**Compact air cylinder with end-position switches, for spot-welding fixtures**

**Who and why**
- Car-body plants that run and repair their own welding fixtures.
- The cylinder drives clamp links and locating pins. False or lost position signals stop the line.

**What we supply**
- A double-acting compact cylinder with two position switches and two flow control valves.
- 3,000 a year for at least five years. Works cost at most €95.

**Performance**
- 63 mm bore size; stroke 50 mm, +1/0.
- Air at 0.5 MPa, 1 MPa at most; proof 1.5 MPa.
- Pushes 80 kg along the rod, on the fixture's own guides, at up to 135 mm/s, and stops it at both ends without outside stops.
- Without its valves: 500 mm/s with 5.5 kg.
- End positions must not shift with supply pressure.
- Side load at the rod's pin: 35 N.

**Surroundings**
- Weld current of 16 kA, 80 mm from a switch, must neither give nor drop a signal.
- Weld spatter lands on the switches.
- Links may turn the rod to any angle; switching points must stay put.

**Must fit**
- Fixture plate: four M8 threads on a 60 mm square, 25 mm deep.
- Link pin: 10 mm, across the rod, 49 mm in front of the body with the rod in.
- Valves: R1/4 studs, as the plants stock them; air hoses G1/8.
- Signals: 24 V DC, up to 40 mA, on male M12 A-coded plugs.

**Limits**
- Body length without rod: 125 mm.
- Width over the valves: 145 mm.
- Mass without mounting bolts: 2 kg.

**Repair**
- A fitter changes a switch or valve on the fixture, and the moving seals on the bench, with hand tools.

## Design

**What the air and the load ask**

A 63 mm piston has 3,117 mm² behind it. At 0.5 MPa it pushes with 1,559 N. A 20 mm rod leaves 2,803 mm² in front, so it pulls with 1,402 N. Lifting 80 kg takes 785 N, about half of either. At 1 MPa the push is 3,118 N, and at proof pressure each end closure holds 1.5 × 3,117 = 4.7 kN.

The stops decide more than the pressure does. With 0.66 kg of piston and rod, 80 kg at 135 mm/s brings ½ × 80.7 × 0.135² = 0.74 J, and 5.5 kg at 500 mm/s brings 0.77 J. I estimate a blow of about 13 kN metal to metal, still to be tested.

**Stopping within 125 mm**

An air cushion of only 10 mm at each end would make the body 132 mm long. A rubber bumper is short enough, but it squashes further at 1 MPa than at 0.5, so the end position would shift. The piston therefore lands on metal at both ends.

The length adds up as follows: 23.5 mm to the inner end of the front collar, 50.5 of travel, 29.5 of piston, 6 of rear cover and a 2.5 lip, together 112 mm. The travel sits in the middle of the +1/0 tolerance.

**One extrusion for body, rails and port ridge**

A steel body would break the mass limit. In aluminium it weighs about 0.56 kg (1,980 mm² of section × 112 mm, less counterbores and ports); in steel it would weigh 1.6 kg and bring the cylinder to about 2.75 kg.

Milling the outside from solid would cost machine time on every face. Extruded 6063-T6 gives the corner lugs, three switch rails and port ridge at once, which serves the cost aim. The section also has eight round switch slots, unused here. The ridge is needed because the wall at the flats is 3.5 mm, while an R1/4 stud needs a port 12 mm deep. With the ridge, 4.0 mm remains between port and bore, and 3.0 mm where the front port reaches over the wider mouth. The choke beneath each valve has 3 mm of thread there, above a 1 mm step that keeps it out of the bore; a ridge 2 mm lower would leave it 1 mm of thread.

The 9 mm bolt holes sit in the lugs. M8 × 120 bolts, sunk 10.5 mm, reach 18.5 mm into the fixture plate.

**Closing the two ends**

An extrusion is open at both ends. A retaining ring at each would allow full dismantling, but adds a second groove and ring. I leave a lip at the rear instead, 60 mm inside and 2.5 mm thick. The 6061-T6 rear cover goes in from the front and bears on it. At 13 kN the lip bends at about 66 MPa (66 N/mm × 1.05 mm lever ÷ 1.04 mm² modulus per mm). The cover's staked rim only keeps it in place.

The front opens for repair. A bought 65 mm ring holds the collar; its groove bears about 17 MPa at proof pressure (4.7 kN on 277 mm²) and 47 MPa under a 13 kN blow. The mouth is 65 mm and narrows to the bore through a 30° cone, so the seals pass the ring groove without touching its edges.

The collar takes the outward blow on a hub with eight ribs. Turned from bar, it would need eight pockets milled in every piece. Over 15,000 pieces a die is the cheaper way, so it is die-cast in A380 and only its seats are turned.

**Guiding a rod that sticks out**

With the rod out, the pin is 116 mm from the middle of the bush, and the piston's wear ring is 34 mm behind it. The 35 N side load becomes 35 × 149.9 / 33.9 = 155 N on the bush and 120 N on the wear ring. A greased bronze bush 13 mm long carries that at about 0.8 MPa. The acetal wear ring stands 0.25 mm proud of the piston and keeps aluminium off aluminium.

The rod is C45, ground, chromed and polished for the seal. Its spigot is pressed through the piston and swaged, which needs no nut and no thread locking.

**A magnet that looks the same from every side**

A single magnet would move the switching point as the rod turns. Eight stock 14 × 8 mm magnets stand in a ring between two 3 mm steel yokes, which even out the field. An O-ring in the stack takes up tolerance. The parts go in unmagnetised and the finished piston is magnetised in a coil, so none can be the wrong way round.

**Switches beside 16 kA**

At 80 mm, 16 kA makes 2×10⁻⁷ × 16,000 / 0.08 = 40 mT. The reed closes at 6 mT. A field-proof electronic sensor would work if it suits the plants' weld current, alternating or direct, but costs more, so the model still has a reed, with a folded soft-iron screen over it, open toward the piston. By estimate a tenth of the outside field passes, and the magnets give the reed 8 mT at 9.6 mm from the yokes' edge.

The screen is 8.5 mm wide and will not enter the body's 4.2 mm slots. Each switch therefore stands on a rail: a glass-filled PBT case beside an aluminium bracket, held by two M3 screws in one nut bar. A clip-on stainless shield takes the spatter and covers the screws. Its window shows the lamp.

**Speed, hoses and leads**

A straight valve of the same length with 25 mm of hose bend would make the width about 153 mm. Right-angle valves keep it at 128 mm, or 131 with the needles wound out.

Beneath each valve a turned brass choke, M5 × 0.5, is screwed into the port's floor. Its 1.9 mm hole leaves 2.84 mm². Choked exhaust then gives about 2.84 × 200 m/s × 0.65 / 2,803 = 131 mm/s outward, from one turn of the needle up to wide open. The needles are set to half a turn, π × 3.5 × 0.25 = 2.75 mm², which in line with the choke leaves about 100 mm/s by estimate.

The switches stand back to back on one rail, so both leads leave into the free space between them. Nothing electrical moves with the rod.

**Bought parts**

Seals, retaining ring, magnets, reeds, valves, screws and moulded leads are bought.

**Assembly and repair**

1. Push the rear cover down the bore and stake it.
2. Stack the piston, press in and swage the rod, magnetise, and fit seal and wear ring.
3. Grease, then insert piston, collar and ring from the front.
4. Screw in the chokes with a weak thread lock, fit the valves, test for leaks and set the needles.
5. Slide in the nut bars, screw down the switches and clip on the shields.

A switch comes off after unclipping its shield and undoing two screws. The ring releases the collar and piston for new seals.

**Check against the brief**

- Bore and thrust: met, 63 mm and 1,559 N at 0.5 MPa.
- Stroke: 50.5 mm nominal; the +1/0 tolerance is to be tested.
- 1 MPa and 1.5 MPa proof: to be tested on every cylinder.
- 80 kg at 135 mm/s: thrust met; speed with the chokes and stop life to be tested. The collar sees about 100 MPa by estimate.
- 500 mm/s with 5.5 kg, valves and chokes off: to be tested. With the valves wide open and no chokes I expect about 400.
- End position independent of pressure: met in layout by metal stops; to be tested.
- Side load: to be tested. The mean pressure is only about 0.8 MPa on bush and wear ring, but the rod's 0.06 mm of play in the bush is nearly used up before the wear ring touches the bore, so the bush's edges may take more. If they wear, the wear ring must fit the bore more closely.
- Weld field: missed with the reed, and to be tested with its replacement. A tenth of 40 mT is 4 mT, and about 5 may reach the reed where the steel rod and yokes lead the field onto it. It closes at 6, a thin margin. Against the magnets, 5 leaves 8 − 5 = 3 mT, half the closing field, where a reed can let go and drop the signal. Before release a field-proof electronic sensor must replace the reed. Many reject only an alternating field, so it has to be rated for 40 mT from the plants' own kind of weld current, and its price has to be worked out against the €95.
- Spatter: to be tested. The shield's 8 × 17.5 mm window leaves plastic case and lamp lens bare, and the rod has only a dust lip. Should spatter harm them, the window must shrink and the rod needs a metal scraper.
- Rod angle: to be tested.
- Fixture, pin, valve, hose and plug interfaces: met. The bolt holes are on a 60 mm square and the M8 bolts use 18.5 of the 25 mm of thread; the 10 mm pin sits 60 − 11 = 49 mm in front of the body; the valves have R1/4 studs and G1/8 inlets, and the plugs are male M12, A-coded. The rear valve's inlet, drawn reaching 3.5 mm past the rear face, has to be swivelled clear of the plate.
- 24 V, 40 mA: to be tested.
- Length: met, 112 mm of 125. Width: met, 131 mm at most of 145.
- Mass: met by estimate, 1.7 kg of 2; to be weighed.
- Repair: met for switches and moving seals. Valves are to be tested: with the rear face on the fixture plate, the rear valve's axis is only 10.5 mm from it, which is tight for a spanner. If none turns there, the port must sit further from the plate, for which the length limit leaves 13 mm. The rear cover's static O-ring sits behind a staked rim and is not a plant repair.
- Cost: not costed, so the €95 is open until all parts are priced at 3,000 a year. The extrusion and the die-cast collar serve it; the chokes add two turned parts, and the field-proof sensors will add to it.

Two weak spots remain, and neither is settled. Without chokes, a fitter who opens the valves fully with 80 kg on the rod would give the stops ½ × 80 × 0.4² = 6.4 J, over eight times what they are meant for. That can break the collar and throw the load. The chokes therefore stay in the ports when a valve is changed, and come out only for light loads. Their 131 mm/s rests on an estimated flow coefficient of 0.65. At 0.85 the rod would do 172 mm/s and bring ½ × 80.7 × 0.172² = 1.2 J, so the speed has to be measured with the valves wide open before release, and the hole made smaller if it is over 135. After venting, the empty chamber ahead of the piston holds nothing back and the choke alone lets it run faster. The instructions therefore demand a soft-start valve in the machine's air supply, and the first stroke has to be tested with both. The plants have yet to confirm that their machines have one. And the wall outside the ring groove is only 1.0 mm at the flats, though no air pressure reaches it. It does share the ring's load with the thicker corners, so it has to be looked over for cracks after the proof and stop tests, and the flats made thicker if there are any.

design.py (build123d, millimetres) builds the pieces and their assembly, and ends with product, the parts list, where each made piece names the folder of its shop programs. Its other words: bodies: what moves as one, the first standing still; joins: how the copies of a body hold; joints: a tree, each at 0 in the pose drawn; holds_by: the pair that keeps a setting, or hand, or load; flexible: thin and springy; stops: copies that meet at the end of a range; cables: drawn only; order: each copy with the way it comes from, and how far; show: about six seconds of the product at work; set: formed after fitting; beside: lies by the product; yearly: how many are made in a year; spec: the ratings, loads, sizes and flows of such a product; drives: what moves each axis; tools: tool points with their payload. Part 1 of 2:

FILE: design.py
"""Compact air cylinder, 63 mm bore and 50 mm stroke, with two weld-field reed switches and two flow control valves."""

from math import cos, pi, radians, sin, sqrt, tan

from build123d import *


BREAK = 0.4
MOULD_DRAFT, MOULD_R = 0.6, 0.5

# ---- Body: an extrusion. Stations are measured from its front face.
BORE = 63  # H8, the standard bore of this frame
BORE_OVER = 0.05  # as honed; the hard anodising takes half of it back
STROKE, STROKE_OVER = 50, 0.5  # held to +1/0, so the stops stand in the middle of that
BODY_L = 112
BODY_W = 77
FLAT_W = 70
LUG_W = 13
LUG_CHAMFER = 4.2
RIDGE_H, RIDGE_TOP_W, RIDGE_ROOT_W = 9, 19, 21
RAIL_W, RAIL_H, RAIL_MOUTH = 7.8, 3, 4
RAIL_ROOM_W, RAIL_LIP = 5.8, 0.8  # takes the nut bar, or a DIN 562 M3 square nut
SLOT_D, SLOT_MOUTH, SLOT_OFFSET, SLOT_SINK = 4.2, 3, 19.2, 3
PROFILE_R = 0.3
BOLT_PITCH, BOLT_HOLE_D = 60, 9  # for ISO 4762 M8
BOLT_SINK_D, BOLT_SINK_L = 14, 10.5
MOUTH_D, MOUTH_CHAMFER = 65, 0.7
LEAD_ANGLE = 30
RING_T, RING_GROOVE_D, RING_GROOVE_W = 2.5, 68, 2.7  # JIS B 2804, 65 x 2.5
COLLAR_AT = 6.5
COLLAR_FLOAT = 0.4  # room for the ring to spring in; the air then holds the collar on the ring
LIP_AT, LIP_D, LIP_CHAMFER = 109.5, 60, 1.2  # left standing by the boring bar; it takes the air's load and the piston's blow from the rear cover
PORT_AT = (15, BODY_L - 10.5)
PORT_D, PORT_PITCH = 13.157, 1.337
PORT_DRILL_D, PORT_DRILL_L = 11.45, 12  # ISO 7-1: the minor diameter, and room for the longest stud, 11
PORT_THREAD_L, PORT_RECESS_D = 7.5, 13.4  # ISO 7-1: 6.7 of full thread at least where it runs out freely into a recess
ORIFICE_D, ORIFICE_OFFSETS = 4, (3.2, 1.8)  # clear of the gasket in front and of the cover's O-ring behind
CHOKE_D, CHOKE_PITCH, CHOKE_SEAT_L, CHOKE_L = 5, 0.5, 3, 2.8  # M5 x 0.5 in the port's floor; the narrower orifice keeps it out of the bore
CHOKE_BORE, CHOKE_SLOT_W, CHOKE_SLOT_L = 1.9, 0.8, 0.8  # holds the rod to 135 mm/s with the valve wide open
TRAVEL = STROKE + STROKE_OVER
RING_AT = COLLAR_AT - RING_T
AXIS_Z = BODY_W / 2
RIDGE_TOP = BODY_W / 2 + RIDGE_H
CONE_L = (MOUTH_D - BORE) / 2 / tan(radians(LEAD_ANGLE))

# ---- Retaining ring
RING_WIDEST, RING_NARROWEST = 5.5, 3
RING_LUG_H, RING_LUG_ANGLE, RING_HOLE_D = 7, 21, 2.5

# ---- Rear cover; z = 0 is the shoulder that bears on the body's lip
COVER_T, COVER_PAD_D, COVER_PAD_H, COVER_CONE_D = 4.5, 40, 1.5, 58
COVER_PLAY, COVER_CHAMFER = 0.1, 0.5
COVER_BACK, COVER_RIM_H, COVER_RIM_IN_D = 1, 2, 58
COVER_GASKET_ID, COVER_GASKET_CORD, COVER_GROOVE_D, COVER_GROOVE_W = 60, 1.5, 60.7, 2.1  # O-ring, squeezed 22%

# ---- Collar and what it carries; z = 0 is the face that bears on the ring
BOSS_D, BOSS_H, BOSS_ROOT_R, BOSS_EDGE_R = 35, 6, 2, 0.8
ROD_CLEAR_D, ROD_CLEAR_CHAMFER = 22, 0.5
FLANGE_L, RIM_L, RIM_IN_D = 3, 9.7, 54
WEB_T, RIBS, RIB_W, RIB_LAND, POCKET_R = 6.5, 8, 3.4, 1.5, 2.5
HUB_D, HUB_L = 30.5, 17
CAST_DRAFT, CAST_R = 4, 1.5
COLLAR_PLAY = 0.1
GASKET_ID, GASKET_CORD = 59.5, 2  # JIS S60 O-ring
GASKET_AT, GASKET_GROOVE_D, GASKET_GROOVE_W = 5.6, 60, 2.7
ROD_SEAL_AT, ROD_SEAL_D, ROD_SEAL_W, ROD_SEAL_GROOVE_W = -3.5, 26, 4.5, 5  # U-cup 20 x 26 x 4.5 with a dust lip
ROD_SEAL_LIP, DUST_LIP_L = 0.25, 1.8
BUSH_D, BUSH_L, BUSH_SEAT_L, BUSH_PRESS = 23, 13, 13.5, 0.07
BUSH_BORE = 20.04  # closes to 20 as the bush is pressed in
GREASE_GROOVE_D, GREASE_GROOVE_W = 20.8, 2

# ---- Rod and piston
ROD_D, ROD_PLAY = 20, 0.1  # the chrome takes 0.04 of the play
ROD_OUT = 60
ROD_END_D, ROD_END_L, ROD_CHAMFER = 19, 29, 1
PIN_D, PIN_HOLE_AT, PIN_SINK_D, PIN_SINK_ANGLE = 10, 11, 14, 60  # H7, for an m6 dowel pin
PIN_L = 40
PIN_HOLE_LEAN = 18
SPIGOT_D, SPIGOT_PRESS = 14, 0.04  # ground, and airtight in the piston
UNDERCUT_D, UNDERCUT_W = 13.5, 1.5
SWAGE_D, SWAGE_SINK, SWAGE_HOLLOW_D, SWAGE_HOLLOW_L = 18, 0.5, 11.2, 3
PISTON_D, PISTON_HUB_D = 62.2, 26
PLATE_T, PLATE_HOLE_D = 3, 14.2
YOKE_D, YOKE_T, STACK_PLAY = 61, 3, 0.3
CUSHION_CORD, CUSHION_GAP = 2.5, 2  # an O-ring round the hub keeps yokes and magnets tight
MAGNETS, MAGNET_D, MAGNET_L, MAGNET_CIRCLE = 8, 14, 8, 44  # NdFeB, 1.25 T
HOLDER_WALL = 1.4
SEAL_AT, SEAL_GROOVE_D, SEAL_GROOVE_W = 1.3, 53, 4.2  # two-way seal 63 x 53 x 3.4
SEAL_W, SEAL_SQUEEZE, SEAL_POCKETS = 3.4, 0.45, 24
WEAR_AT, WEAR_W, WEAR_T, WEAR_PLAY, WEAR_GAP = 6.5, 2.8, 1.5, 0.3, 2
PISTON_REAR = LIP_AT - COVER_T - COVER_PAD_H
PISTON_FRONT = COLLAR_AT + HUB_L + TRAVEL
STACK_L = CUSHION_GAP + 2 * YOKE_T + MAGNET_L
STACK_AT = PISTON_FRONT + PLATE_T
MAGNET_AT = STACK_AT + CUSHION_GAP + YOKE_T
HEAD_L = PISTON_REAR - STACK_AT - STACK_L
SHOULDER_AT = ROD_OUT + PISTON_FRONT
ROD_L = ROD_OUT + PISTON_REAR - SWAGE_SINK

# ---- Switch. The case has x along the rail, y up from the body and z from its open side inward.
SWITCH_AT = (33, 92)
CASE_L, CASE_H, CASE_W, CASE_R = 32, 21.5, 13.7, 1
CASE_WALL, CASE_RIM = 1.8, 1.2
BOARD_AT, BOARD_T, BOARD_PLAY, POTTING_AT = 2, 0.8, 0.2, 0.2
CASE_SCREW_X, CASE_SCREW_Y, CASE_BOSS_D = -2, 14, 6.2
CASE_HOLE_D = 3.6  # lets the case settle on the body before its screw is tightened
M3_D, M3_PITCH, M3_CLEAR, M3_HEAD_D, M3_KEY, M3_SINK_D = 3, 0.5, 3.4, 5.5, 2.5, 6  # ISO 4762 M3
CASE_SCREW_L, CASE_SINK_L, RAIL_SCREW_L = 16, 3.3, 14
LAMP_X, LAMP_Z = 6, 6.7
LAMP_RECESS_L, LAMP_RECESS_W, LAMP_RECESS_H = 8, 7, 0.9
LENS_W, LENS_T, LENS_DIMPLE_W = 5, 1, 2.6
GUIDE_W, GUIDE_L = 3, 2.6
LEAD_D, LEAD_Y, LEAD_Z = 6, 9.5, 7.1
GROMMET_D, GROMMET_L = 11, 3.5
GROMMET_NECK_D, GROMMET_BEAD_D, GROMMET_BEAD_L = 7.8, 8.6, 1
GROMMET_SQUEEZE = 0.4
JACKET_IN = 5.5  # the jacket's end is cast into the resin
REED_X, REED_Y, REED_D, REED_L, REED_LEAD_D, REED_SPAN = -4.2, 3.6, 2.2, 10, 0.5, 13
SCREEN_L, SCREEN_W, SCREEN_T, SCREEN_R, SCREEN_TOP, SCREEN_FOOT = 18, 8.5, 1.5, 0.8, 6.4, 2.1
CORE_D, CORE_PAD_X, CORE_PAD_Y, CORE_PAD_PITCH = 1.4, -6.6, 10, 4.2
POUR_D, POUR_AT = 3, ((11.5, 5), (-11.5, 17))  # the resin goes in by one hole of the board, and the air out by the other
BOARD_PARTS = {  # x, y, and the room that each takes along x, y and z
    "surge absorber": (-9.3, CORE_PAD_Y, 2.2, 4.4, 2.6), "choke": (CASE_SCREW_X, 8.4, 4.2, 2.9, 2.6), "Zener diode": (LAMP_X + 1, 11, 4.4, 1.9, 2.6),
    "resistor": (LAMP_X - 1.5, 14, 2.9, 1.5, 0.8), "lamp": (LAMP_X, 17.3, 2.9, 1.5, 1.2)}
TONGUE_W, TONGUE_H, BRACKET_R = 3.7, 0.5, 0.8
RAIL_SCREW_PITCH, RAIL_SCREW_GAP = 18, 0.5
NUT_L, NUT_W, NUT_T, NUT_NOSE_L, NUT_NOSE_W, NUT_R = 28, 5.5, 1.8, 2, 3, 0.8
SHIELD_T, SHIELD_R, SHIELD_PLAY = 0.6, 0.6, 0.3
SHIELD_PRELOAD = 0.5  # degrees by which each wall is folded further than it sits
SHIELD_WALL, BEAD_FLANK, BEAD_ANGLE = 12.5, 1.7, 25
TAB_W, TAB_H, TAB_R = 17.5, 4, 1.2
WINDOW_W, WINDOW_L, WINDOW_Y, WINDOW_R = 8, 17.5, -1.3, 1
LEDGE_AT = BOARD_AT + BOARD_T
GROMMET_IN = CASE_WALL + GROMMET_BEAD_L
REED_H = SCREEN_W / 2  # the reed stands on its leads in the middle of the screen, away from both open edges
SHIELD_IN = CASE_W + RAIL_W + 2 * SHIELD_PLAY
WINDOW_X = -RAIL_W / 2
CATCH_Y = CASE_H + SHIELD_T / 2 - SHIELD_WALL - BEAD_FLANK * cos(radians(BEAD_ANGLE))
CATCH_DEPTH = BEAD_FLANK * sin(radians(BEAD_ANGLE)) + SHIELD_T / 2 * (1 / cos(radians(BEAD_ANGLE)) - 1) - SHIELD_PLAY
CATCH_HALF = CATCH_DEPTH / tan(radians(BEAD_ANGLE))
GUIDE_IN_CASE = Location((LAMP_X, CASE_H - LAMP_RECESS_H, LAMP_Z), (-90, 0, 0))
GROMMET_IN_CASE = Location((-CASE_L / 2, LEAD_Y, LEAD_Z), (0, -90, 0))
BOARD_IN_CASE, REED_IN_CASE, SCREEN_IN_CASE = Pos(0, 0, BOARD_AT), Pos(REED_X, REED_Y, LEDGE_AT + REED_H), Pos(REED_X, SCREEN_TOP, LEDGE_AT)

# ---- Flow control valve; z = 0 is the port's face
STUD_IN, STUD_OUT = 8, 5  # wrench-tight
VALVE_HEX, VALVE_HEX_L, VALVE_HEX_TURN = 14, 7, 40
BLOCK_W, BLOCK_NOSE, BLOCK_TAIL, BLOCK_CORNER = 14, 7, 14, 3
BADGE_D, BADGE_SINK = 8, 0.2
INLET_D, INLET_PITCH, INLET_L = 9.728, 0.907, 7  # G 1/8
STEM_D, STEM_BORE, STEM_CROSS_D = 9, 5.5, 4.5
VALVE_NECK_HEX, VALVE_HEAD_D, VALVE_HEAD_L, VALVE_RIM_L = 10, 12, 9, 3
KNOB_D, KNOB_OUT, KNOB_IN, KNOB_R = 8.5, 7, 3, 2
NEEDLE_D, NEEDLE_PITCH, NEEDLE_LIFT, NEEDLE_SEAT_D = 4, 0.5, 3, 3.5
NEEDLE_ROOM_D = 5.5  # the chamber round the needle, which joins its seat to the cross hole
NEEDLE_SET = 0.25  # half a turn off its seat; further out, the choke beneath the valve holds the rod to 135 mm/s
BLOCK_AT = STUD_OUT + VALVE_HEX_L
BLOCK_MID = BLOCK_AT + BLOCK_W / 2
KNOB_AT = BLOCK_AT + BLOCK_W + VALVE_HEAD_L
NEEDLE_SEAT_AT = BLOCK_MID - STEM_CROSS_D / 2 - 0.5

# ---- M12 plug (IEC 61076-2-101, A-coded); z = 0 is the mouth of its thread
PLUG_THREAD_D, PLUG_THREAD_L, PLUG_BORE = 12, 11, 9.6
KNURL_D, KNURL_L, KNURL_TEETH, KNURL_DEPTH = 14.5, 6.5, 60, 0.15
GRIP_D, GRIP_L, NECK_D, NECK_L, TAIL_D, TAIL_L = 13.5, 7, 11.5, 7, 9, 10.5
PANEL_W, PANEL_L, PANEL_SINK = 7.5, 5, 0.3
RELIEF_SLOTS, RELIEF_W, RELIEF_PITCH, RELIEF_CORE_D, RELIEF_SPINE = 3, 1.5, 3, 7.4, 1.2
CONTACT_D, CONTACT_CIRCLE, CONTACT_AT, CONTACT_L, PLUG_KEY_D = 1, 5, 1, 6, 1.5
CAP_D, CAP_T, CAP_R = 15, 2.5, 4
GRIP_AT = PLUG_THREAD_L + KNURL_L
PLUG_L = GRIP_AT + GRIP_L + NECK_L + TAIL_L

# ---- Label and mounting bolts
LABEL_AT, LABEL_L, LABEL_TOP, LABEL_SIDE, LABEL_T = 29, 60, 8.2, 5.5, 0.15
BOLT_D, BOLT_L, BOLT_HEAD_D, BOLT_KEY = 8, 120, 13, 6  # ISO 4762 M8


def half_section(*points):
    """A closed outline of (radius, z) points, to be revolved about z."""
    with BuildSketch(Plane.XZ) as section:
        Polygon(*points, align=None)
    return section.sketch


def body_section():
    """The extruded section: corner lugs, port ridge, three rails, eight switch slots and the bolt holes."""
    out, flat = BODY_W / 2, FLAT_W / 2
    crest, foot = out - LUG_W, out - LUG_W - (out - flat) + PROFILE_R
    with BuildSketch() as section:
        Rectangle(FLAT_W, FLAT_W)
        with PolarLocations(0, 4):
            Polygon((flat, foot), (out, crest), (out, out - LUG_CHAMFER), (out - LUG_CHAMFER, out), (crest, out), (foot, flat), align=None)
        Polygon((-flat, RIDGE_ROOT_W / 2), (-RIDGE_TOP, RIDGE_TOP_W / 2), (-RIDGE_TOP, -RIDGE_TOP_W / 2), (-flat, -RIDGE_ROOT_W / 2), align=None)
        with PolarLocations(flat, 3, start_angle=-90, angular_range=270):
            Rectangle(RAIL_H, RAIL_W, align=(Align.MIN, Align.CENTER))
            Rectangle(RAIL_H - RAIL_LIP, RAIL_ROOM_W, align=(Align.MIN, Align.CENTER), mode=Mode.SUBTRACT)
            Rectangle(RAIL_H, RAIL_MOUTH, align=(Align.MIN, Align.CENTER), mode=Mode.SUBTRACT)
        with PolarLocations(flat - SLOT_SINK, 4), GridLocations(0, 2 * SLOT_OFFSET, 1, 2):
            Circle(SLOT_D / 2, mode=Mode.SUBTRACT)
            Rectangle(SLOT_SINK, SLOT_MOUTH, align=(Align.MIN, Align.CENTER), mode=Mode.SUBTRACT)
        fillet(section.vertices(), PROFILE_R)
        with GridLocations(BOLT_PITCH, BOLT_PITCH, 2, 2):
            Circle(BOLT_HOLE_D / 2, mode=Mode.SUBTRACT)
    return section.sketch


def make_body():
    bore, mouth, lip = (BORE + BORE_OVER) / 2, MOUTH_D / 2, LIP_D / 2
    cone_at = COLLAR_AT + FLANGE_L + COLLAR_FLOAT
    with BuildPart() as body:
        extrude(body_section(), BODY_L)
        revolve(half_section((0, 0), (mouth + MOUTH_CHAMFER, 0), (mouth, MOUTH_CHAMFER), (mouth, cone_at), (bore, cone_at + CONE_L), (bore, LIP_AT),
                             (lip, LIP_AT), (lip, BODY_L - LIP_CHAMFER), (lip + LIP_CHAMFER, BODY_L), (0, BODY_L)), Axis.Z, mode=Mode.SUBTRACT)
        with Locations((0, 0, RING_AT + RING_GROOVE_W / 2)):
            Cylinder(RING_GROOVE_D / 2, RING_GROOVE_W, mode=Mode.SUBTRACT)
        for end in (Plane.XY.reverse(), Plane.XY.offset(BODY_L)):
            with Locations(end), GridLocations(BOLT_PITCH, BOLT_PITCH, 2, 2):
                CounterSinkHole(BOLT_SINK_D / 2, BOLT_SINK_D / 2 + BREAK, BOLT_SINK_L, 90)
        for at, offset in zip(PORT_AT, ORIFICE_OFFSETS):
            with Locations(Plane((-RIDGE_TOP, 0, at), x_dir=(0, 0, 1), z_dir=(-1, 0, 0))):
                CounterSinkHole(PORT_D / 2, PORT_D / 2 + BREAK, PORT_THREAD_L, 90)
                with Locations((0, 0, -PORT_DRILL_L)):
                    Cylinder(PORT_RECESS_D / 2, PORT_DRILL_L - PORT_THREAD_L, align=(Align.CENTER, Align.CENTER, Align.MIN), mode=Mode.SUBTRACT)
                with Locations((offset, 0)):
                    CounterBoreHole(ORIFICE_D / 2, CHOKE_D / 2, PORT_DRILL_L + CHOKE_SEAT_L, RIDGE_TOP - BORE / 2 + 1)
    return body.part


def make_rear_cover(staked=True):
    """A plug with a pad that the piston lands on. It goes down the bore onto the lip, and its thin rim is staked over the lip's chamfer to keep it there."""
    land, spigot, inside = (BORE - COVER_PLAY) / 2, (LIP_D - COVER_PLAY) / 2, COVER_RIM_IN_D / 2
    fold = BODY_L - LIP_CHAMFER - LIP_AT - COVER_PLAY / 2
    flare = COVER_RIM_H - fold
    rim = [(spigot, COVER_RIM_H), (inside, COVER_RIM_H)]
    if staked:
        rim = [(spigot, fold), *[(r + flare, z) for r, z in rim], (inside, fold)]
    with BuildPart() as cover:
        revolve(half_section((0, -COVER_T - COVER_PAD_H), (COVER_PAD_D / 2, -COVER_T - COVER_PAD_H), (COVER_CONE_D / 2, -COVER_T),
                             (land - COVER_CHAMFER, -COVER_T), (land, COVER_CHAMFER - COVER_T), (land, -COVER_CHAMFER), (land - COVER_CHAMFER, 0),
                             (spigot, 0), *rim, (inside, COVER_BACK), (0, COVER_BACK)), Axis.Z)
        with BuildSketch(Plane.XY.offset(-COVER_T / 2)):
            Circle(BORE / 2)
            Circle(COVER_GROOVE_D / 2, mode=Mode.SUBTRACT)
        extrude(amount=COVER_GROOVE_W / 2, both=True, mode=Mode.SUBTRACT)
    return cover.part


def collar_pockets():
    """What the die cores out between hub, ribs and rim."""
    lean, top = tan(radians(CAST_DRAFT)), HUB_L + 1
    with BuildPart() as pockets:
        with BuildSketch(Plane.XY.offset(top).reverse()) as mouths:
            Circle(RIM_IN_D / 2 + (top - RIM_L) * lean)
            Circle(HUB_D / 2 - (top - HUB_L) * lean, mode=Mode.SUBTRACT)
            with PolarLocations(0, RIBS):
                Rectangle(MOUTH_D / 2, RIB_W, align=(Align.MIN, Align.CENTER), mode=Mode.SUBTRACT)
            fillet(mouths.vertices(), POCKET_R)
        extrude(amount=top - WEB_T, taper=CAST_DRAFT)
    return [pocket.fillet(CAST_R, pocket.edges().group_by(Axis.Z)[0]) for pocket in pockets.solids()]


def collar_casting(hub_l):
    """The collar as the die shapes it, less its bore: boss, rim and hub on a web, with ribs that take the piston's blow from the hub to the rim."""
    lean, rim = tan(radians(CAST_DRAFT)), MOUTH_D / 2
    boss_edge, boss_root = (BOSS_D / 2, -BOSS_H), (BOSS_D / 2 + BOSS_H * lean, 0)
    rib_top, rib_foot = HUB_D / 2 + RIB_LAND, RIM_IN_D / 2 - RIB_LAND
    with BuildPart() as casting:
        with BuildSketch(Plane.XZ) as section:
            Polygon((0, -BOSS_H), boss_edge, boss_root, (rim + RIM_L * lean, 0), (rim, RIM_L), (rib_foot, RIM_L),
                    (rib_top + (rib_foot - rib_top) * (HUB_L - hub_l) / (HUB_L - RIM_L), hub_l), (0, hub_l), align=None)
            for corner, radius in ((boss_edge, BOSS_EDGE_R), (boss_root, BOSS_ROOT_R)):
                fillet(section.vertices().sort_by_distance(corner)[0], radius)
        revolve(axis=Axis.Z)
        add(collar_pockets(), mode=Mode.SUBTRACT)
    return casting.part


def make_collar():
    flange, pilot = (MOUTH_D - COLLAR_PLAY) / 2, (BORE - COLLAR_PLAY) / 2
    cone_at = FLANGE_L + COLLAR_PLAY / 2 / tan(radians(LEAD_ANGLE))
    clear, seat, seat_at = ROD_CLEAR_D / 2, BUSH_D / 2, HUB_L - BUSH_SEAT_L
    with BuildPart() as collar:
        add(collar_casting(HUB_L))
        revolve(half_section((flange, 0), (MOUTH_D, 0), (MOUTH_D, RIM_L), (pilot - BREAK, RIM_L), (pilot, RIM_L - BREAK),
                             (pilot, cone_at + CONE_L), (flange, cone_at)), Axis.Z, mode=Mode.SUBTRACT)
        with BuildSketch(Plane.XY.offset(GASKET_AT)):
            Circle(MOUTH_D / 2)
            Circle(GASKET_GROOVE_D / 2, mode=Mode.SUBTRACT)
        extrude(amount=GASKET_GROOVE_W, mode=Mode.SUBTRACT)
        revolve(half_section((0, -BOSS_H), (clear + ROD_CLEAR_CHAMFER, -BOSS_H), (clear, ROD_CLEAR_CHAMFER - BOSS_H), (clear, seat_at),
                             (seat, seat_at), (seat, HUB_L - BREAK), (seat + BREAK, HUB_L), (0, HUB_L)), Axis.Z, mode=Mode.SUBTRACT)
        with Locations((0, 0, ROD_SEAL_AT + ROD_SEAL_GROOVE_W / 2)):
            Cylinder(ROD_SEAL_D / 2, ROD_SEAL_GROOVE_W, mode=Mode.SUBTRACT)
    return collar.part


def make_bush():
    with BuildPart() as bush:
        with BuildSketch():
            Circle((BUSH_D + BUSH_PRESS) / 2)
            Circle(BUSH_BORE / 2, mode=Mode.SUBTRACT)
        extrude(amount=BUSH_L)
        chamfer(bush.edges().filter_by(GeomType.CIRCLE), BREAK)
        with Locations((0, 0, BUSH_L / 2)):
            Cylinder(GREASE_GROOVE_D / 2, GREASE_GROOVE_W, mode=Mode.SUBTRACT)
    return bush.part


def make_rod_seal():
    """U-cup, drawn free: its heel at z = 0, both lips toward the piston and a dust lip outward."""
    inner, outer, tip = ROD_D / 2, ROD_SEAL_D / 2, ROD_SEAL_W - BREAK
    lip = (outer - inner) / 4
    with BuildPart() as seal:
        revolve(half_section((inner + ROD_SEAL_LIP, 0), (inner - ROD_SEAL_LIP / 2, -DUST_LIP_L), (inner + lip / 2, -DUST_LIP_L), (ROD_CLEAR_D / 2, 0),
                             (outer, 0), (outer + ROD_SEAL_LIP, tip), (outer, ROD_SEAL_W), (outer - lip, ROD_SEAL_W), ((inner + outer) / 2, ROD_SEAL_W / 2),
                             (inner + lip, ROD_SEAL_W), (inner, ROD_SEAL_W), (inner - ROD_SEAL_LIP, tip)), Axis.Z)
    return seal.part


def make_o_ring(bore, cord):
    with BuildPart() as ring:
        Torus((bore + cord) / 2, cord / 2)
    return ring.part


def make_retaining_ring():
    outer = RING_GROOVE_D / 2
    lug_at = outer - RING_LUG_H / 2
    with BuildPart() as ring:
        with BuildSketch():
            Circle(outer)
            with Locations(((RING_WIDEST - RING_NARROWEST) / 2, 0)):
                Circle(outer - (RING_WIDEST + RING_NARROWEST) / 2, mode=Mode.SUBTRACT)
            Polygon((0, 0), *[(MOUTH_D, side * MOUTH_D * tan(radians(RING_LUG_ANGLE))) for side in (-1, 1)], align=None, mode=Mode.SUBTRACT)
            with PolarLocations(lug_at, 2, -RING_LUG_ANGLE, 4 * RING_LUG_ANGLE):
                RectangleRounded(RING_LUG_H, RING_LUG_H, RING_HOLE_D)
                Circle(RING_HOLE_D / 2, mode=Mode.SUBTRACT)
            Circle(outer, mode=Mode.INTERSECT)
        extrude(amount=RING_T)
    return ring.part


def make_rod(swaged=True):
    """z = 0 is the tip. The spigot's end is spread into the piston's countersink."""
    end, shank, spigot = ROD_END_D / 2, (ROD_D - ROD_PLAY) / 2, (SPIGOT_D + SPIGOT_PRESS) / 2
    lead_in = (shank - end) / tan(radians(LEAD_ANGLE))
    with BuildPart() as rod:
        revolve(half_section((0, 0), (end - ROD_CHAMFER, 0), (end, ROD_CHAMFER), (end, ROD_END_L - lead_in), (shank, ROD_END_L),
                             (shank, SHOULDER_AT), (UNDERCUT_D / 2, SHOULDER_AT), (UNDERCUT_D / 2, SHOULDER_AT + UNDERCUT_W), (spigot, SHOULDER_AT + UNDERCUT_W),
                             (spigot, ROD_L - BREAK), (spigot - BREAK, ROD_L), (0, ROD_L)), Axis.Z)
        with Locations((0, 0, PIN_HOLE_AT)), Locations(Plane.XZ.offset(end), Plane.XZ.reverse().offset(end)):
            CounterSinkHole(PIN_D / 2, PIN_SINK_D / 2, end, PIN_SINK_ANGLE)
        if swaged:
            revolve(half_section((0, ROD_L - SWAGE_HOLLOW_L), (SPIGOT_D / 2, ROD_L - SWAGE_HOLLOW_L), (SPIGOT_D / 2, ROD_L - (SWAGE_D - SPIGOT_D) / 2),
                                 (SWAGE_D / 2, ROD_L), (0, ROD_L)), Axis.Z)
            revolve(half_section((0, ROD_L - SWAGE_HOLLOW_L), (SWAGE_HOLLOW_D / 2, ROD_L), (0, ROD_L)), Axis.Z, mode=Mode.SUBTRACT)
    return rod.part


def make_piston_plate():
    """It slips over the spigot, and is clamped between the rod's shoulder and the piston's hub."""
    with BuildPart() as plate:
        with BuildSketch():
            Circle(PISTON_D / 2)
            Circle(PLATE_HOLE_D / 2, mode=Mode.SUBTRACT)
        extrude(amount=PLATE_T)
        chamfer(plate.edges().filter_by(GeomType.CIRCLE), BREAK)
    return plate.part


def make_piston():
    """A hub for the magnet stack, and behind it the head with the seal's and the wear ring's grooves."""
    length = STACK_L + HEAD_L
    with BuildPart() as piston:
        Cylinder(PISTON_HUB_D / 2, STACK_L, align=(Align.CENTER, Align.CENTER, Align.MIN))
        with Locations((0, 0, STACK_L + HEAD_L / 2)):
            Cylinder(PISTON_D / 2, HEAD_L)
        with Locations((0, 0, length)):
            CounterSinkHole(SPIGOT_D / 2, SWAGE_D / 2 + SWAGE_SINK, length, 90)
        rims = piston.edges().filter_by(GeomType.CIRCLE)
        chamfer(rims.group_by(Axis.Z)[0] + rims.group_by(SortBy.RADIUS)[-1], BREAK)
        for at, root, width in ((SEAL_AT, SEAL_GROOVE_D, SEAL_GROOVE_W), (WEAR_AT, BORE - WEAR_PLAY - 2 * WEAR_T, WEAR_W)):
            with BuildSketch(Plane.XY.offset(STACK_L + at)):
                Circle(BORE / 2)
                Circle(root / 2, mode=Mode.SUBTRACT)
            extrude(amount=width, mode=Mode.SUBTRACT)
    return piston.part


def make_yoke():
    with BuildPart() as yoke:
        with BuildSketch():
            Circle(YOKE_D / 2)
            Circle((PISTON_HUB_D + STACK_PLAY) / 2, mode=Mode.SUBTRACT)
        extrude(amount=YOKE_T)
    return yoke.part


def make_magnet_holder():
    """A sleeve for each magnet between an inner and an outer ring, on a floor of the same wall."""
    outer, inner, pocket = YOKE_D / 2, (PISTON_HUB_D + STACK_PLAY) / 2, (MAGNET_D + STACK_PLAY) / 2
    height = MAGNET_L - STACK_PLAY
    with BuildSketch() as cores:
        Circle(outer - HOLDER_WALL)
        Circle(inner + HOLDER_WALL, mode=Mode.SUBTRACT)
        with PolarLocations(MAGNET_CIRCLE / 2, MAGNETS):
            Circle(pocket + HOLDER_WALL, mode=Mode.SUBTRACT)
    with BuildPart() as holder:
        lean = height * tan(radians(MOULD_DRAFT))
        revolve(half_section((inner, 0), (outer, 0), (outer - lean, height), (inner + BREAK, height), (inner, height - BREAK)), Axis.Z)
        with PolarLocations(MAGNET_CIRCLE / 2, MAGNETS):
            Cone(pocket, pocket + lean, height, align=(Align.CENTER, Align.CENTER, Align.MIN), mode=Mode.SUBTRACT)
        with BuildSketch(Plane.XY.offset(height)) as hollows:
            add(cores.sketch)
            fillet(hollows.vertices(), HOLDER_WALL / 2)
        extrude(amount=HOLDER_WALL - height, taper=MOULD_DRAFT, mode=Mode.SUBTRACT)
        fillet(holder.edges().group_by(Axis.Z)[1], MOULD_R)
    return holder.part


def make_magnet():
    with BuildPart() as magnet:
        Cylinder(MAGNET_D / 2, MAGNET_L, align=(Align.CENTER, Align.CENTER, Align.MIN))
        chamfer(magnet.edges().filter_by(GeomType.CIRCLE), 0.2)
    return magnet.part


def make_piston_seal():
    """Drawn free, about its middle plane: a rounded crown, and grease pockets in both sides."""
    inner, outer = (SEAL_GROOVE_D - SEAL_SQUEEZE) / 2, BORE / 2 + SEAL_SQUEEZE
    with BuildPart() as seal:
        with BuildSketch(Plane.XZ), Locations(((inner + outer) / 2, 0)):
            RectangleRounded(outer - inner, SEAL_W, 0.4 * SEAL_W)
        revolve(axis=Axis.Z)
        with Locations((0, 0, -SEAL_W / 2), (0, 0, SEAL_W / 2)), PolarLocations((inner + outer) / 2, SEAL_POCKETS):
            Box(SEAL_W / 3, SEAL_W, SEAL_W / 4, mode=Mode.SUBTRACT)
    return seal.part


def make_wear_ring():
    outer = (BORE - WEAR_PLAY) / 2
    with BuildPart() as ring:
        with BuildSketch():
            Circle(outer)
            Circle(outer - WEAR_T, mode=Mode.SUBTRACT)
            with Locations((outer, 0)):
                Rectangle(4 * WEAR_T, WEAR_GAP, mode=Mode.SUBTRACT)
        extrude(amount=WEAR_W - WEAR_PLAY)
    return ring.part


def case_outline(inset, z=0):
    with BuildSketch(Plane.XY.offset(z)) as outline, Locations((0, CASE_H / 2)):
        RectangleRounded(CASE_L - 2 * inset, CASE_H - 2 * inset, CASE_R)
    return outline.sketch


def case_room():
    """What the mould's core forms: the board's seat and the room behind it, round the screw boss."""
    sink_at, lean = CASE_W - CASE_SINK_L, tan(radians(MOULD_DRAFT))
    with BuildPart() as room:
        extrude(case_outline(CASE_RIM), LEDGE_AT)
        extrude(case_outline(CASE_WALL, LEDGE_AT), CASE_W - CASE_WALL - LEDGE_AT, taper=MOULD_DRAFT)
        with Locations((CASE_SCREW_X, CASE_SCREW_Y)):
            Cone(CASE_BOSS_D / 2, CASE_BOSS_D / 2 + CASE_W * lean, CASE_W, align=(Align.CENTER, Align.CENTER, Align.MIN), mode=Mode.SUBTRACT)
            with Locations((0, 0, sink_at - CASE_RIM)):
                Cone(M3_SINK_D / 2 + CASE_RIM, M3_SINK_D / 2 + CASE_RIM + CASE_W * lean, CASE_W, align=(Align.CENTER, Align.CENTER, Align.MIN), mode=Mode.SUBTRACT)
        fillet(room.edges().group_by(Axis.Z)[-1], MOULD_R)
    return room.part


def catch_groove(face, height):
    """The V that the shield's bead snaps into, seen along the rail, in a side at x = face."""
    return (face, height - CATCH_HALF), (face, height + CATCH_HALF), (face - CATCH_DEPTH, height)


def lamp_opening():
    with BuildPart() as opening, Locations((LAMP_X, CASE_H, LAMP_Z)):
        Box(LAMP_RECESS_L, LAMP_RECESS_H, LAMP_RECESS_W, align=(Align.CENTER, Align.MAX, Align.CENTER))
        Box(GUIDE_W + BOARD_PLAY, CASE_WALL + LAMP_RECESS_H, GUIDE_W + BOARD_PLAY, align=(Align.CENTER, Align.MAX, Align.CENTER))
    return opening.part


def make_switch_case():
    sink_at, lean = CASE_W - CASE_SINK_L, tan(radians(MOULD_DRAFT))
    with BuildPart() as case:
        extrude(case_outline(0), CASE_W, taper=MOULD_DRAFT)
        fillet(case.edges().group_by(Axis.Z)[-1], BRACKET_R)
        add(case_room(), mode=Mode.SUBTRACT)
        add(lamp_opening(), mode=Mode.SUBTRACT)
        with BuildSketch(Plane.ZY):
            Polygon(*catch_groove(CASE_W, CATCH_Y), align=None)
        extrude(amount=CASE_L / 2, both=True, mode=Mode.SUBTRACT)
        with Locations((CASE_SCREW_X, CASE_SCREW_Y)):
            Cone(CASE_HOLE_D / 2, CASE_HOLE_D / 2 + sink_at * lean, sink_at, align=(Align.CENTER, Align.CENTER, Align.MIN), mode=Mode.SUBTRACT)
            with Locations((0, 0, sink_at)):
                Cone(M3_SINK_D / 2, M3_SINK_D / 2 + CASE_SINK_L * lean, CASE_SINK_L, align=(Align.CENTER, Align.CENTER, Align.MIN), mode=Mode.SUBTRACT)
        with Locations(Plane.YZ.offset(-CASE_L / 2)), Locations((LEAD_Y, LEAD_Z)):
            Hole(GROMMET_NECK_D / 2, GROMMET_IN)
    return case.part


def make_light_guide():
    """z = 0 is the underside of its head. Its foot stands in the milky resin, which glows round the lamp."""
    with BuildPart() as guide:
        Box(LENS_W, LENS_W, LENS_T, align=(Align.CENTER, Align.CENTER, Align.MIN))
        with BuildSketch():
            Rectangle(GUIDE_W, GUIDE_W)
        extrude(amount=-GUIDE_L, taper=1)
        with BuildSketch(Plane.XY.offset(LENS_T)):
            Rectangle(LENS_DIMPLE_W, LENS_DIMPLE_W)
        extrude(amount=-LENS_T / 4, mode=Mode.SUBTRACT)
    return guide.part


def make_board():
    with BuildPart() as board:
        extrude(case_outline(CASE_RIM + BOARD_PLAY), BOARD_T)
        with Locations((CASE_SCREW_X, CASE_SCREW_Y, BOARD_T)):
            Hole(CASE_BOSS_D / 2 + BOARD_PLAY)
        with Locations(*POUR_AT):
            Hole(POUR_D / 2)
    return board.part


def make_reed():
    """Glass capsule along x, with its two leads bent down to the board."""
    with BuildPart() as reed:
        with BuildSketch():
            SlotOverall(REED_L, REED_D)
            split(bisect_by=Plane.XZ)
        revolve(axis=Axis.X)
        Cylinder(REED_LEAD_D / 2, REED_SPAN, rotation=(0, 90, 0))
        with Locations((0, 0, -REED_H)), GridLocations(REED_SPAN, 0, 2, 1):
            Cylinder(REED_LEAD_D, REED_H + REED_LEAD_D, align=(Align.CENTER, Align.CENTER, Align.MIN))
    return reed.part


def make_screen():
    """A soft iron strip that stands on the board, over the reed and round both its ends, and is open toward the piston and along its two edges.
    It leads an outside field past the reed, which gets a tenth of it. y = 0 is the outside of its back."""
    leg, back, foot = (SCREEN_L - SCREEN_T) / 2, -SCREEN_T / 2, SCREEN_FOOT - SCREEN_TOP
    with BuildPart() as screen:
        with BuildSketch():
            with BuildLine():
                FilletPolyline((-leg, foot), (-leg, back), (leg, back), (leg, foot), radius=SCREEN_R + SCREEN_T / 2)
            trace(line_width=SCREEN_T)
        extrude(amount=SCREEN_W, dir=(0, 0, 1))
    return screen.part


def make_potting():
    """The resin fills the case on both sides of the board, round every part and the end of the lead."""
    cast_in = ((BOARD_IN_CASE, make_board()), (REED_IN_CASE, make_reed()), (SCREEN_IN_CASE, make_screen()),
               (GUIDE_IN_CASE, make_light_guide()), (GROMMET_IN_CASE, make_grommet()))
    with BuildPart() as potting:
        add(case_room())
        split(bisect_by=Plane.XY.offset(POTTING_AT))
        for place, piece in cast_in:
            with Locations(place):
                add(piece, mode=Mode.SUBTRACT)
        with Locations(GROMMET_IN_CASE):
            Hole(LEAD_D / 2, JACKET_IN)
        for x, y, *room in BOARD_PARTS.values():
            with Locations((x, y, LEDGE_AT)):
                Box(*room, align=(Align.CENTER, Align.CENTER, Align.MIN), mode=Mode.SUBTRACT)
    return potting.part


def make_grommet():
    """Drawn free; z = 0 lies on the outside of the case wall, whose hole squeezes the neck onto the lead."""
    lead, neck, bead = LEAD_D / 2, (GROMMET_NECK_D + GROMMET_SQUEEZE) / 2, GROMMET_BEAD_D / 2
    with BuildPart() as grommet:
        revolve(half_section((lead, GROMMET_L), (lead, -GROMMET_IN), (GROMMET_NECK_D / 2, -GROMMET_IN), (bead, -CASE_WALL),
                             (neck, -CASE_WALL), (neck, 0), (GROMMET_D / 2, 0), (GROMMET_D / 2, GROMMET_L)), Axis.Z)
        fillet(grommet.edges().group_by(Axis.Z)[-1].sort_by(SortBy.RADIUS)[-1], BRACKET_R)
    return grommet.part


def bracket_section():
    """Seen along the rail: a post that stands on the rail's lips, with a tongue between them."""
    with BuildSketch(Plane.XZ) as section:
        Rectangle(RAIL_W, CASE_H - RAIL_H, align=(Align.CENTER, Align.MIN))
        fillet(section.vertices().group_by(Axis.Y)[-1], BRACKET_R)
        Rectangle(TONGUE_W, TONGUE_H, align=(Align.CENTER, Align.MAX))
        Polygon(*catch_groove(RAIL_W / 2, CATCH_Y - RAIL_H), align=None, mode=Mode.SUBTRACT)
    return section.sketch


def make_bracket():
    height = CASE_H - RAIL_H
    with BuildPart() as bracket:
        extrude(bracket_section(), CASE_L / 2, both=True)
        with Locations((0, 0, height)), GridLocations(0, RAIL_SCREW_PITCH, 1, 2):
            CounterBoreHole(M3_CLEAR / 2, M3_SINK_D / 2, CASE_H - RAIL_SCREW_GAP - RAIL_SCREW_L)
        with Locations(Plane.YZ), Locations((-CASE_SCREW_X, CASE_SCREW_Y - RAIL_H)):
            Hole(M3_D / 2)
    return bracket.part


def rail_nut_outline():
    half = [(NUT_W / 2, NUT_NOSE_L - NUT_L / 2), (NUT_W / 2, NUT_L / 2 - NUT_NOSE_L), (NUT_NOSE_W / 2, NUT_L / 2), (-NUT_NOSE_W / 2, NUT_L / 2)]
    return half + [(-x, -y) for x, y in half]


def make_rail_nut():
    """One bar for both rail screws: the rail clocks it, and either nose leads it in."""
    with BuildPart() as nut:
        with BuildSketch() as blank:
            Polygon(*rail_nut_outline(), align=None)
            fillet(blank.vertices(), NUT_R)
            with GridLocations(0, RAIL_SCREW_PITCH, 1, 2):
                Circle(M3_D / 2, mode=Mode.SUBTRACT)
        extrude(amount=NUT_T)
    return nut.part


def make_shield():
    """z = 0 is the underside of its top. A bead along each wall snaps into case and bracket; its lower flank is the lead-in."""
    mid, bend = SHIELD_T / 2, SHIELD_R + SHIELD_T / 2
    corner = Vector(SHIELD_IN / 2 + mid, mid)
    crease = corner - Vector(0, SHIELD_WALL)
    bead = crease - Vector(0, BEAD_FLANK).rotate(Axis.Z, -BEAD_ANGLE)
    wall = [corner, crease, bead, bead - Vector(0, BEAD_FLANK).rotate(Axis.Z, BEAD_ANGLE)]
    tab = CASE_L / 2 + bend
    with BuildPart() as shield:
        with BuildSketch(Plane.XZ):
            with BuildLine():
                FilletPolyline(*[(-p.X, p.Y) for p in reversed(wall)], *wall, radius=bend)
            trace(line_width=SHIELD_T)
        extrude(amount=CASE_L / 2, both=True)
        with BuildSketch(Plane.YZ):
            with BuildLine():
                FilletPolyline((-tab, SHIELD_T - TAB_H), (-tab, mid), (tab, mid), (tab, SHIELD_T - TAB_H), radius=bend)
            trace(line_width=SHIELD_T)
        extrude(amount=TAB_W / 2, both=True)
        fillet([e for e in shield.edges().filter_by(Axis.Y) if abs(e.center().Z - SHIELD_T + TAB_H) < 0.01], TAB_R)
        with BuildSketch(), Locations((WINDOW_X, WINDOW_Y)):
            RectangleRounded(WINDOW_W, WINDOW_L, WINDOW_R)
        extrude(amount=SHIELD_T, mode=Mode.SUBTRACT)
    return shield.part


def make_choke():
    """A drilled screw that stays in the port when the valve is changed; z = 0 is its slotted face."""
    with BuildPart() as choke:
        Cylinder(CHOKE_D / 2, CHOKE_L, align=(Align.CENTER, Align.CENTER, Align.MAX))
        chamfer(choke.edges().filter_by(GeomType.CIRCLE), BREAK)
        Box(2 * CHOKE_D, CHOKE_SLOT_W, 2 * CHOKE_SLOT_L, mode=Mode.SUBTRACT)
        Hole(CHOKE_BORE / 2)
    return choke.part


def make_valve_stem():
    """R 1/4 stud, hexagon, cross-drilled shank with the needle's seat and chamber, and the head that keeps the swivel block on."""
    corner, head_at, rim_at = VALVE_HEX / sqrt(3), BLOCK_AT + BLOCK_W, KNOB_AT - VALVE_RIM_L
    stud, neck, head = PORT_D / 2, VALVE_NECK_HEX / 2, VALVE_HEAD_D / 2
    with BuildPart() as stem:
        with BuildSketch(Plane.XY.offset(STUD_OUT)):
            RegularPolygon(corner, 6, rotation=VALVE_HEX_TURN)
        extrude(amount=VALVE_HEX_L)
        revolve(half_section((0, STUD_OUT), (VALVE_HEX / 2, STUD_OUT), (corner, STUD_OUT + BREAK), (corner, BLOCK_AT - BREAK),
                             (VALVE_HEX / 2, BLOCK_AT), (0, BLOCK_AT)), Axis.Z, mode=Mode.INTERSECT)
        revolve(half_section((0, -STUD_IN), (stud - 1, -STUD_IN), (stud, 1 - STUD_IN), (stud, STUD_OUT), (STEM_D / 2, STUD_OUT), (STEM_D / 2, head_at),
                             (neck, head_at), (neck, rim_at), (head, rim_at + BREAK), (head, KNOB_AT - 1), (head - 1, KNOB_AT), (0, KNOB_AT)), Axis.Z)
        with BuildSketch(Plane.XY.offset(head_at + 1)):
            RegularPolygon(neck + BREAK / 4, 6, major_radius=False, rotation=VALVE_HEX_TURN)
        extrude(amount=rim_at + BREAK - head_at - 1)
        with Locations(Plane.XY.offset(-STUD_IN).reverse()):
            CounterBoreHole(NEEDLE_SEAT_D / 2, STEM_BORE / 2, STUD_IN + BLOCK_AT)
        with Locations((0, 0, KNOB_AT)):
            CounterBoreHole(NEEDLE_D / 2, KNOB_D / 2 + BREAK / 2, KNOB_IN + NEEDLE_SET + BREAK, KNOB_AT - NEEDLE_SEAT_AT)
        with Locations((0, 0, BLOCK_MID)):
            Cylinder(NEEDLE_ROOM_D / 2, 2 * (BLOCK_MID - NEEDLE_SEAT_AT), mode=Mode.SUBTRACT)
        with Locations(Plane.XZ), Locations((0, BLOCK_MID)):
            Hole(STEM_CROSS_D / 2)
    return stem.part


def make_valve_block():
    """The swivel block: square bar with turned corners, a seat for the round badge in its nose, and a 1/8 inch inlet toward +y."""
    corner, spout = BLOCK_W / sqrt(2) - BREAK, BLOCK_W / 2 - BREAK / 2
    with BuildPart() as block:
        with BuildSketch(Plane.XZ.offset(BLOCK_NOSE)):
            Rectangle(BLOCK_W, BLOCK_W)
        extrude(amount=-BLOCK_NOSE - BLOCK_TAIL)
        with BuildSketch():
            Polygon((0, -BLOCK_NOSE), (spout, -BLOCK_NOSE), (corner, BLOCK_CORNER - BLOCK_NOSE), (corner, BLOCK_TAIL - BLOCK_CORNER),
                    (spout, BLOCK_TAIL), (0, BLOCK_TAIL), align=None)
        revolve(axis=Axis.Y, mode=Mode.INTERSECT)
        Hole(STEM_D / 2)
        with Locations(Plane.XZ.offset(BLOCK_NOSE)):
            Hole(BADGE_D / 2, BADGE_SINK)
        with Locations(Plane.XZ.reverse().offset(BLOCK_TAIL)):
            CounterBoreHole(STEM_BORE / 2, INLET_D / 2, INLET_L, BLOCK_TAIL)
    return block.part


def make_valve_knob():
    """The knob on its throttle needle, as set; z = 0 is the top of the valve's head."""
    tip_at = NEEDLE_SEAT_AT + NEEDLE_SET - KNOB_AT
    with BuildPart() as knob:
        revolve(half_section((0, tip_at), (NEEDLE_D / 2, tip_at), (NEEDLE_D / 2, -KNOB_IN), (KNOB_D / 2, -KNOB_IN), (KNOB_D / 2, KNOB_OUT), (0, KNOB_OUT)), Axis.Z)
        fillet(knob.edges().sort_by(Axis.Z)[-1], KNOB_R)
    return knob.part


def make_plug_body():
    """Insert with four contacts and the coding key, grip with two sunk panels, and a slotted bend relief."""
    insert_at, neck_at = CONTACT_AT + CONTACT_L, GRIP_AT + GRIP_L + NECK_L
    with BuildPart() as plug:
        revolve(half_section((0, insert_at), (PLUG_BORE / 2, insert_at), (PLUG_BORE / 2, GRIP_AT), (GRIP_D / 2, GRIP_AT), (GRIP_D / 2, GRIP_AT + GRIP_L),
                             (NECK_D / 2, neck_at), (TAIL_D / 2, PLUG_L - BREAK), (TAIL_D / 2 - BREAK, PLUG_L), (0, PLUG_L)), Axis.Z)
        with BuildSketch(Plane.XY.offset(GRIP_AT + (GRIP_L - PANEL_L) / 2)):
            Rectangle(2 * GRIP_D, PANEL_W)
            Circle(GRIP_D / 2 - PANEL_SINK, mode=Mode.SUBTRACT)
        extrude(amount=PANEL_L, mode=Mode.SUBTRACT)
        with BuildSketch(*[Plane.XY.offset(neck_at + RELIEF_W / 2 + k * RELIEF_PITCH) for k in range(RELIEF_SLOTS)]):
            Circle(NECK_D)
            Circle(RELIEF_CORE_D / 2, mode=Mode.SUBTRACT)
            with PolarLocations(0, 2, angular_range=180):
                Rectangle(2 * NECK_D, RELIEF_SPINE, mode=Mode.SUBTRACT)
        extrude(amount=RELIEF_W, mode=Mode.SUBTRACT)
        with Locations((0, 0, PLUG_L)):
            Hole(LEAD_D / 2, RELIEF_PITCH)
        with BuildSketch(Plane.XY.offset(CONTACT_AT)):
            with PolarLocations(CONTACT_CIRCLE / 2, 4, 45):
                Circle(CONTACT_D / 2)
            with Locations((PLUG_KEY_D / 2 + BREAK / 4 - PLUG_BORE / 2, 0)):
                Circle(PLUG_KEY_D / 2)
        extrude(amount=CONTACT_L)
    return plug.part


def make_plug_nut():
    with BuildPart() as nut:
        Cylinder(PLUG_THREAD_D / 2, PLUG_THREAD_L, align=(Align.CENTER, Align.CENTER, Align.MIN))
        chamfer(nut.edges().sort_by(Axis.Z)[0], BREAK)
        with BuildSketch(Plane.XY.offset(PLUG_THREAD_L)):
            Polygon(*[Vector(KNURL_D / 2 - KNURL_DEPTH * (k % 2), 0).rotate(Axis.Z, 180 * k / KNURL_TEETH) for k in range(2 * KNURL_TEETH)], align=None)
        extrude(amount=KNURL_L)
        Hole(PLUG_BORE / 2)
    return nut.part


def make_plug_cap():
    with BuildPart() as cap:
        with Locations((0, 0, -CAP_T)):
            Cylinder(CAP_D / 2, CAP_T + PLUG_THREAD_L, align=(Align.CENTER, Align.CENTER, Align.MIN))
        fillet(cap.edges().sort_by(Axis.Z)[0], CAP_R)
        chamfer(cap.edges().sort_by(Axis.Z)[-1], BREAK)
        with Locations((0, 0, PLUG_THREAD_L)):
            Hole(PLUG_THREAD_D / 2, PLUG_THREAD_L + BREAK)
    return cap.part


def make_label():
    """A blank film, folded over the lug's chamfer; the origin is on the fold."""
    side = Vector(LABEL_SIDE, 0).rotate(Axis.Z, -45)
    up = Vector(0, LABEL_T)
    with BuildPart() as label:
        with BuildSketch(Plane.XZ):
            Polygon((-LABEL_TOP, 0), (0, 0), side, side + up.rotate(Axis.Z, -45), (LABEL_T * tan(pi / 8), LABEL_T), (-LABEL_TOP, LABEL_T), align=None)
        extrude(amount=LABEL_L, dir=(0, 1, 0))
    return label.part

def make_cap_screw(d, length, head_d, key):
    with BuildPart() as screw:
        Cylinder(head_d / 2, d, align=(Align.CENTER, Align.CENTER, Align.MIN))
        fillet(screw.edges().sort_by(Axis.Z)[-1], d / 8)
        chamfer(screw.edges().sort_by(Axis.Z)[0], d / 20)
        Cylinder(d / 2, length, align=(Align.CENTER, Align.CENTER, Align.MAX))
        chamfer(screw.edges().sort_by(Axis.Z)[0], d / 10)
        with BuildSketch(Plane.XY.offset(d)):
            RegularPolygon(key / 2, 6, major_radius=False)
        extrude(amount=-0.55 * d, mode=Mode.SUBTRACT)
    return screw.part


def make_link_pin():
    with BuildPart() as pin:
        Cylinder(PIN_D / 2, PIN_L, align=(Align.CENTER, Align.CENTER, Align.MIN))
        chamfer(pin.edges().filter_by(GeomType.CIRCLE), 1)
    return pin.part


# ---- Places
def on_axis(station):
    return Location((0, station, AXIS_Z), (-90, 0, 0))


def lying(x, y, z, heading, rise=0):
    """A piece's z axis laid down, toward heading and rising by so many degrees."""
    return Pos(x, y, z) * Rot(0, 0, heading) * Rot(0, 90 - rise, 0)


SWITCHES = [Location((0, at, AXIS_Z + FLAT_W / 2), (0, 0, turn)) for at, turn in zip(SWITCH_AT, (0, 180))]
CASES = [place * Plane((-RAIL_W / 2, 0, 0), x_dir=(0, -1, 0), z_dir=(-1, 0, 0)).location for place in SWITCHES]
CLAMPS = [place * Pos(0, side * RAIL_SCREW_PITCH / 2) for place in SWITCHES for side in (-1, 1)]
GROMMETS = [place * GROMMET_IN_CASE for place in CASES]
VALVES = [Location((-RIDGE_TOP, at, AXIS_Z), (0, -90, 0)) for at in PORT_AT]
CHOKES = [place * Pos(0, offset, CHOKE_L - CHOKE_SEAT_L - PORT_DRILL_L) for place, offset in zip(VALVES, ORIFICE_OFFSETS)]
PLUGS = [lying(46.3, 32.5, CAP_D / 2, 80), lying(-72.5, -50, 7.4, -9.5, 7)]
BOLT_RISE = 1.2
BOLTS = [lying(x, y, BOLT_HEAD_D / 2, heading, BOLT_RISE) for x, y, heading in ((-116, -83.1, 176.7), (-113, -69.8, 174.4), (-117.5, -56, 172.3), (-77.5, -33.2, 161.2))]
LINK_PIN = lying(-45.8, -36.4, PIN_D / 2, 27)

if __name__ == "__main__":
    yoke, magnet, case, guide, board, potting = make_yoke(), make_magnet(), make_switch_case(), make_light_guide(), make_board(), make_potting()
    reed, screen, grommet, bracket, nut, shield = make_reed(), make_screen(), make_grommet(), make_bracket(), make_rail_nut(), make_shield()
    choke, stem, block, knob = make_choke(), make_valve_stem(), make_valve_block(), make_valve_knob()
    plug_body, plug_nut, plug_cap = make_plug_body(), make_plug_nut(), make_plug_cap()
    case_screw, rail_screw = (make_cap_screw(M3_D, length, M3_HEAD_D, M3_KEY) for length in (CASE_SCREW_L, RAIL_SCREW_L))
    bolt = make_cap_screw(BOLT_D, BOLT_L, BOLT_HEAD_D, BOLT_KEY)
    assembly = Compound(children=[
        on_axis(0) * make_body(),  # Body-1
        on_axis(LIP_AT) * make_rear_cover(),  # Rear cover-1
        on_axis(LIP_AT - COVER_T / 2) * make_o_ring(COVER_GASKET_ID, COVER_GASKET_CORD),  # Cover gasket-1
        on_axis(COLLAR_AT) * make_collar(),  # Collar-1
        on_axis(COLLAR_AT + HUB_L - BUSH_SEAT_L) * make_bush(),  # Bush-1
        on_axis(COLLAR_AT + ROD_SEAL_AT) * make_rod_seal(),  # Rod seal-1
        on_axis(COLLAR_AT + GASKET_AT + GASKET_GROOVE_W / 2) * make_o_ring(GASKET_ID, GASKET_CORD),  # Gasket-1
        on_axis(RING_AT) * make_retaining_ring(),  # Retaining ring-1
        on_axis(-ROD_OUT) * Rot(0, 0, PIN_HOLE_LEAN) * make_rod(),  # Rod-1
        on_axis(PISTON_FRONT) * make_piston_plate(),  # Piston plate-1
        on_axis(STACK_AT) * make_piston(),  # Piston-1
        on_axis(STACK_AT + CUSHION_GAP / 2) * make_o_ring(PISTON_HUB_D, CUSHION_CORD),  # Stack cushion-1
        *[on_axis(at) * yoke for at in (MAGNET_AT - YOKE_T, MAGNET_AT + MAGNET_L)],  # Yoke
        on_axis(MAGNET_AT + STACK_PLAY) * make_magnet_holder(),  # Magnet holder-1
        *[on_axis(MAGNET_AT) * place * magnet for place in PolarLocations(MAGNET_CIRCLE / 2, MAGNETS)],  # Magnet
        on_axis(STACK_AT + STACK_L + SEAL_AT + SEAL_GROOVE_W / 2) * make_piston_seal(),  # Piston seal-1
        on_axis(STACK_AT + STACK_L + WEAR_AT + WEAR_PLAY / 2) * Rot(0, 0, -90) * make_wear_ring(),  # Wear ring-1
        *[place * choke for place in CHOKES],  # Choke
        *[place * stem for place in VALVES],  # Valve stem
        *[place * Pos(0, 0, BLOCK_MID) * block for place in VALVES],  # Valve block
        *[place * Pos(0, 0, KNOB_AT) * knob for place in VALVES],  # Valve knob
        *[place * case for place in CASES],  # Switch case
        *[place * GUIDE_IN_CASE * guide for place in CASES],  # Light guide
        *[place * BOARD_IN_CASE * board for place in CASES],  # Switch board
        *[place * REED_IN_CASE * reed for place in CASES],  # Reed capsule
        *[place * SCREEN_IN_CASE * screen for place in CASES],  # Screen
        *[place * potting for place in CASES],  # Potting
        *[place * grommet for place in GROMMETS],  # Grommet
        *[place * Pos(CASE_SCREW_X, CASE_SCREW_Y, CASE_W - CASE_SINK_L) * case_screw for place in CASES],  # Case screw
        *[place * Pos(0, 0, RAIL_H) * bracket for place in SWITCHES],  # Bracket
        *[place * Pos(0, 0, RAIL_SCREW_GAP + RAIL_SCREW_L) * rail_screw for place in CLAMPS],  # Rail screw
        *[place * Pos(0, 0, RAIL_H - RAIL_LIP - NUT_T) * nut for place in SWITCHES],  # Rail nut
        *[place * Pos(-CASE_W / 2, 0, CASE_H) * shield for place in SWITCHES],  # Shield
        *[place * plug_body for place in PLUGS],  # Plug body
        *[place * plug_nut for place in PLUGS],  # Plug nut
        *[place * plug_cap for place in PLUGS],  # Plug cap
        Pos(BODY_W / 2 - LUG_CHAMFER, LABEL_AT, BODY_W) * make_label(),  # Label-1
        *[place * bolt for place in BOLTS],  # Mounting bolt
        LINK_PIN * make_link_pin(),  # Link pin-1
    ])


def point(place, x=0, y=0, z=0):
    return [round(v, 3) for v in (place * Pos(x, y, z)).position]


def way(place, x=0, y=0, z=0):
    return [round(v, 3) for v in (place * Pos(x, y, z)).position - place.position]


def lead(n, *between):
    """The jacketed lead of switch n, from the resin into its plug."""
    grommet, plug = GROMMETS[n], PLUGS[n]
    route = [(point(grommet, z=z), way(grommet, z=1)) for z in (-JACKET_IN, GROMMET_L)]
    route += [*between, *[(point(plug, z=z), way(plug, z=-1)) for z in (PLUG_L, PLUG_L - RELIEF_PITCH)]]
    return {"d": LEAD_D, "finish": "#2f7de1 plastic", "through": [["body", at, heading] for at, heading in route]}


def core(n, side, colour):
    """One core of the lead, from the jacket's end to its pad."""
    case = CASES[n]
    return {"d": CORE_D, "finish": colour, "through": [
        ["body", point(case, JACKET_IN - CASE_L / 2, LEAD_Y + side * CORE_D / 2, LEAD_Z), way(case, x=1)],
        ["body", point(case, CORE_PAD_X, CORE_PAD_Y + side * CORE_PAD_PITCH / 2, LEDGE_AT), way(case, z=-1)]]}
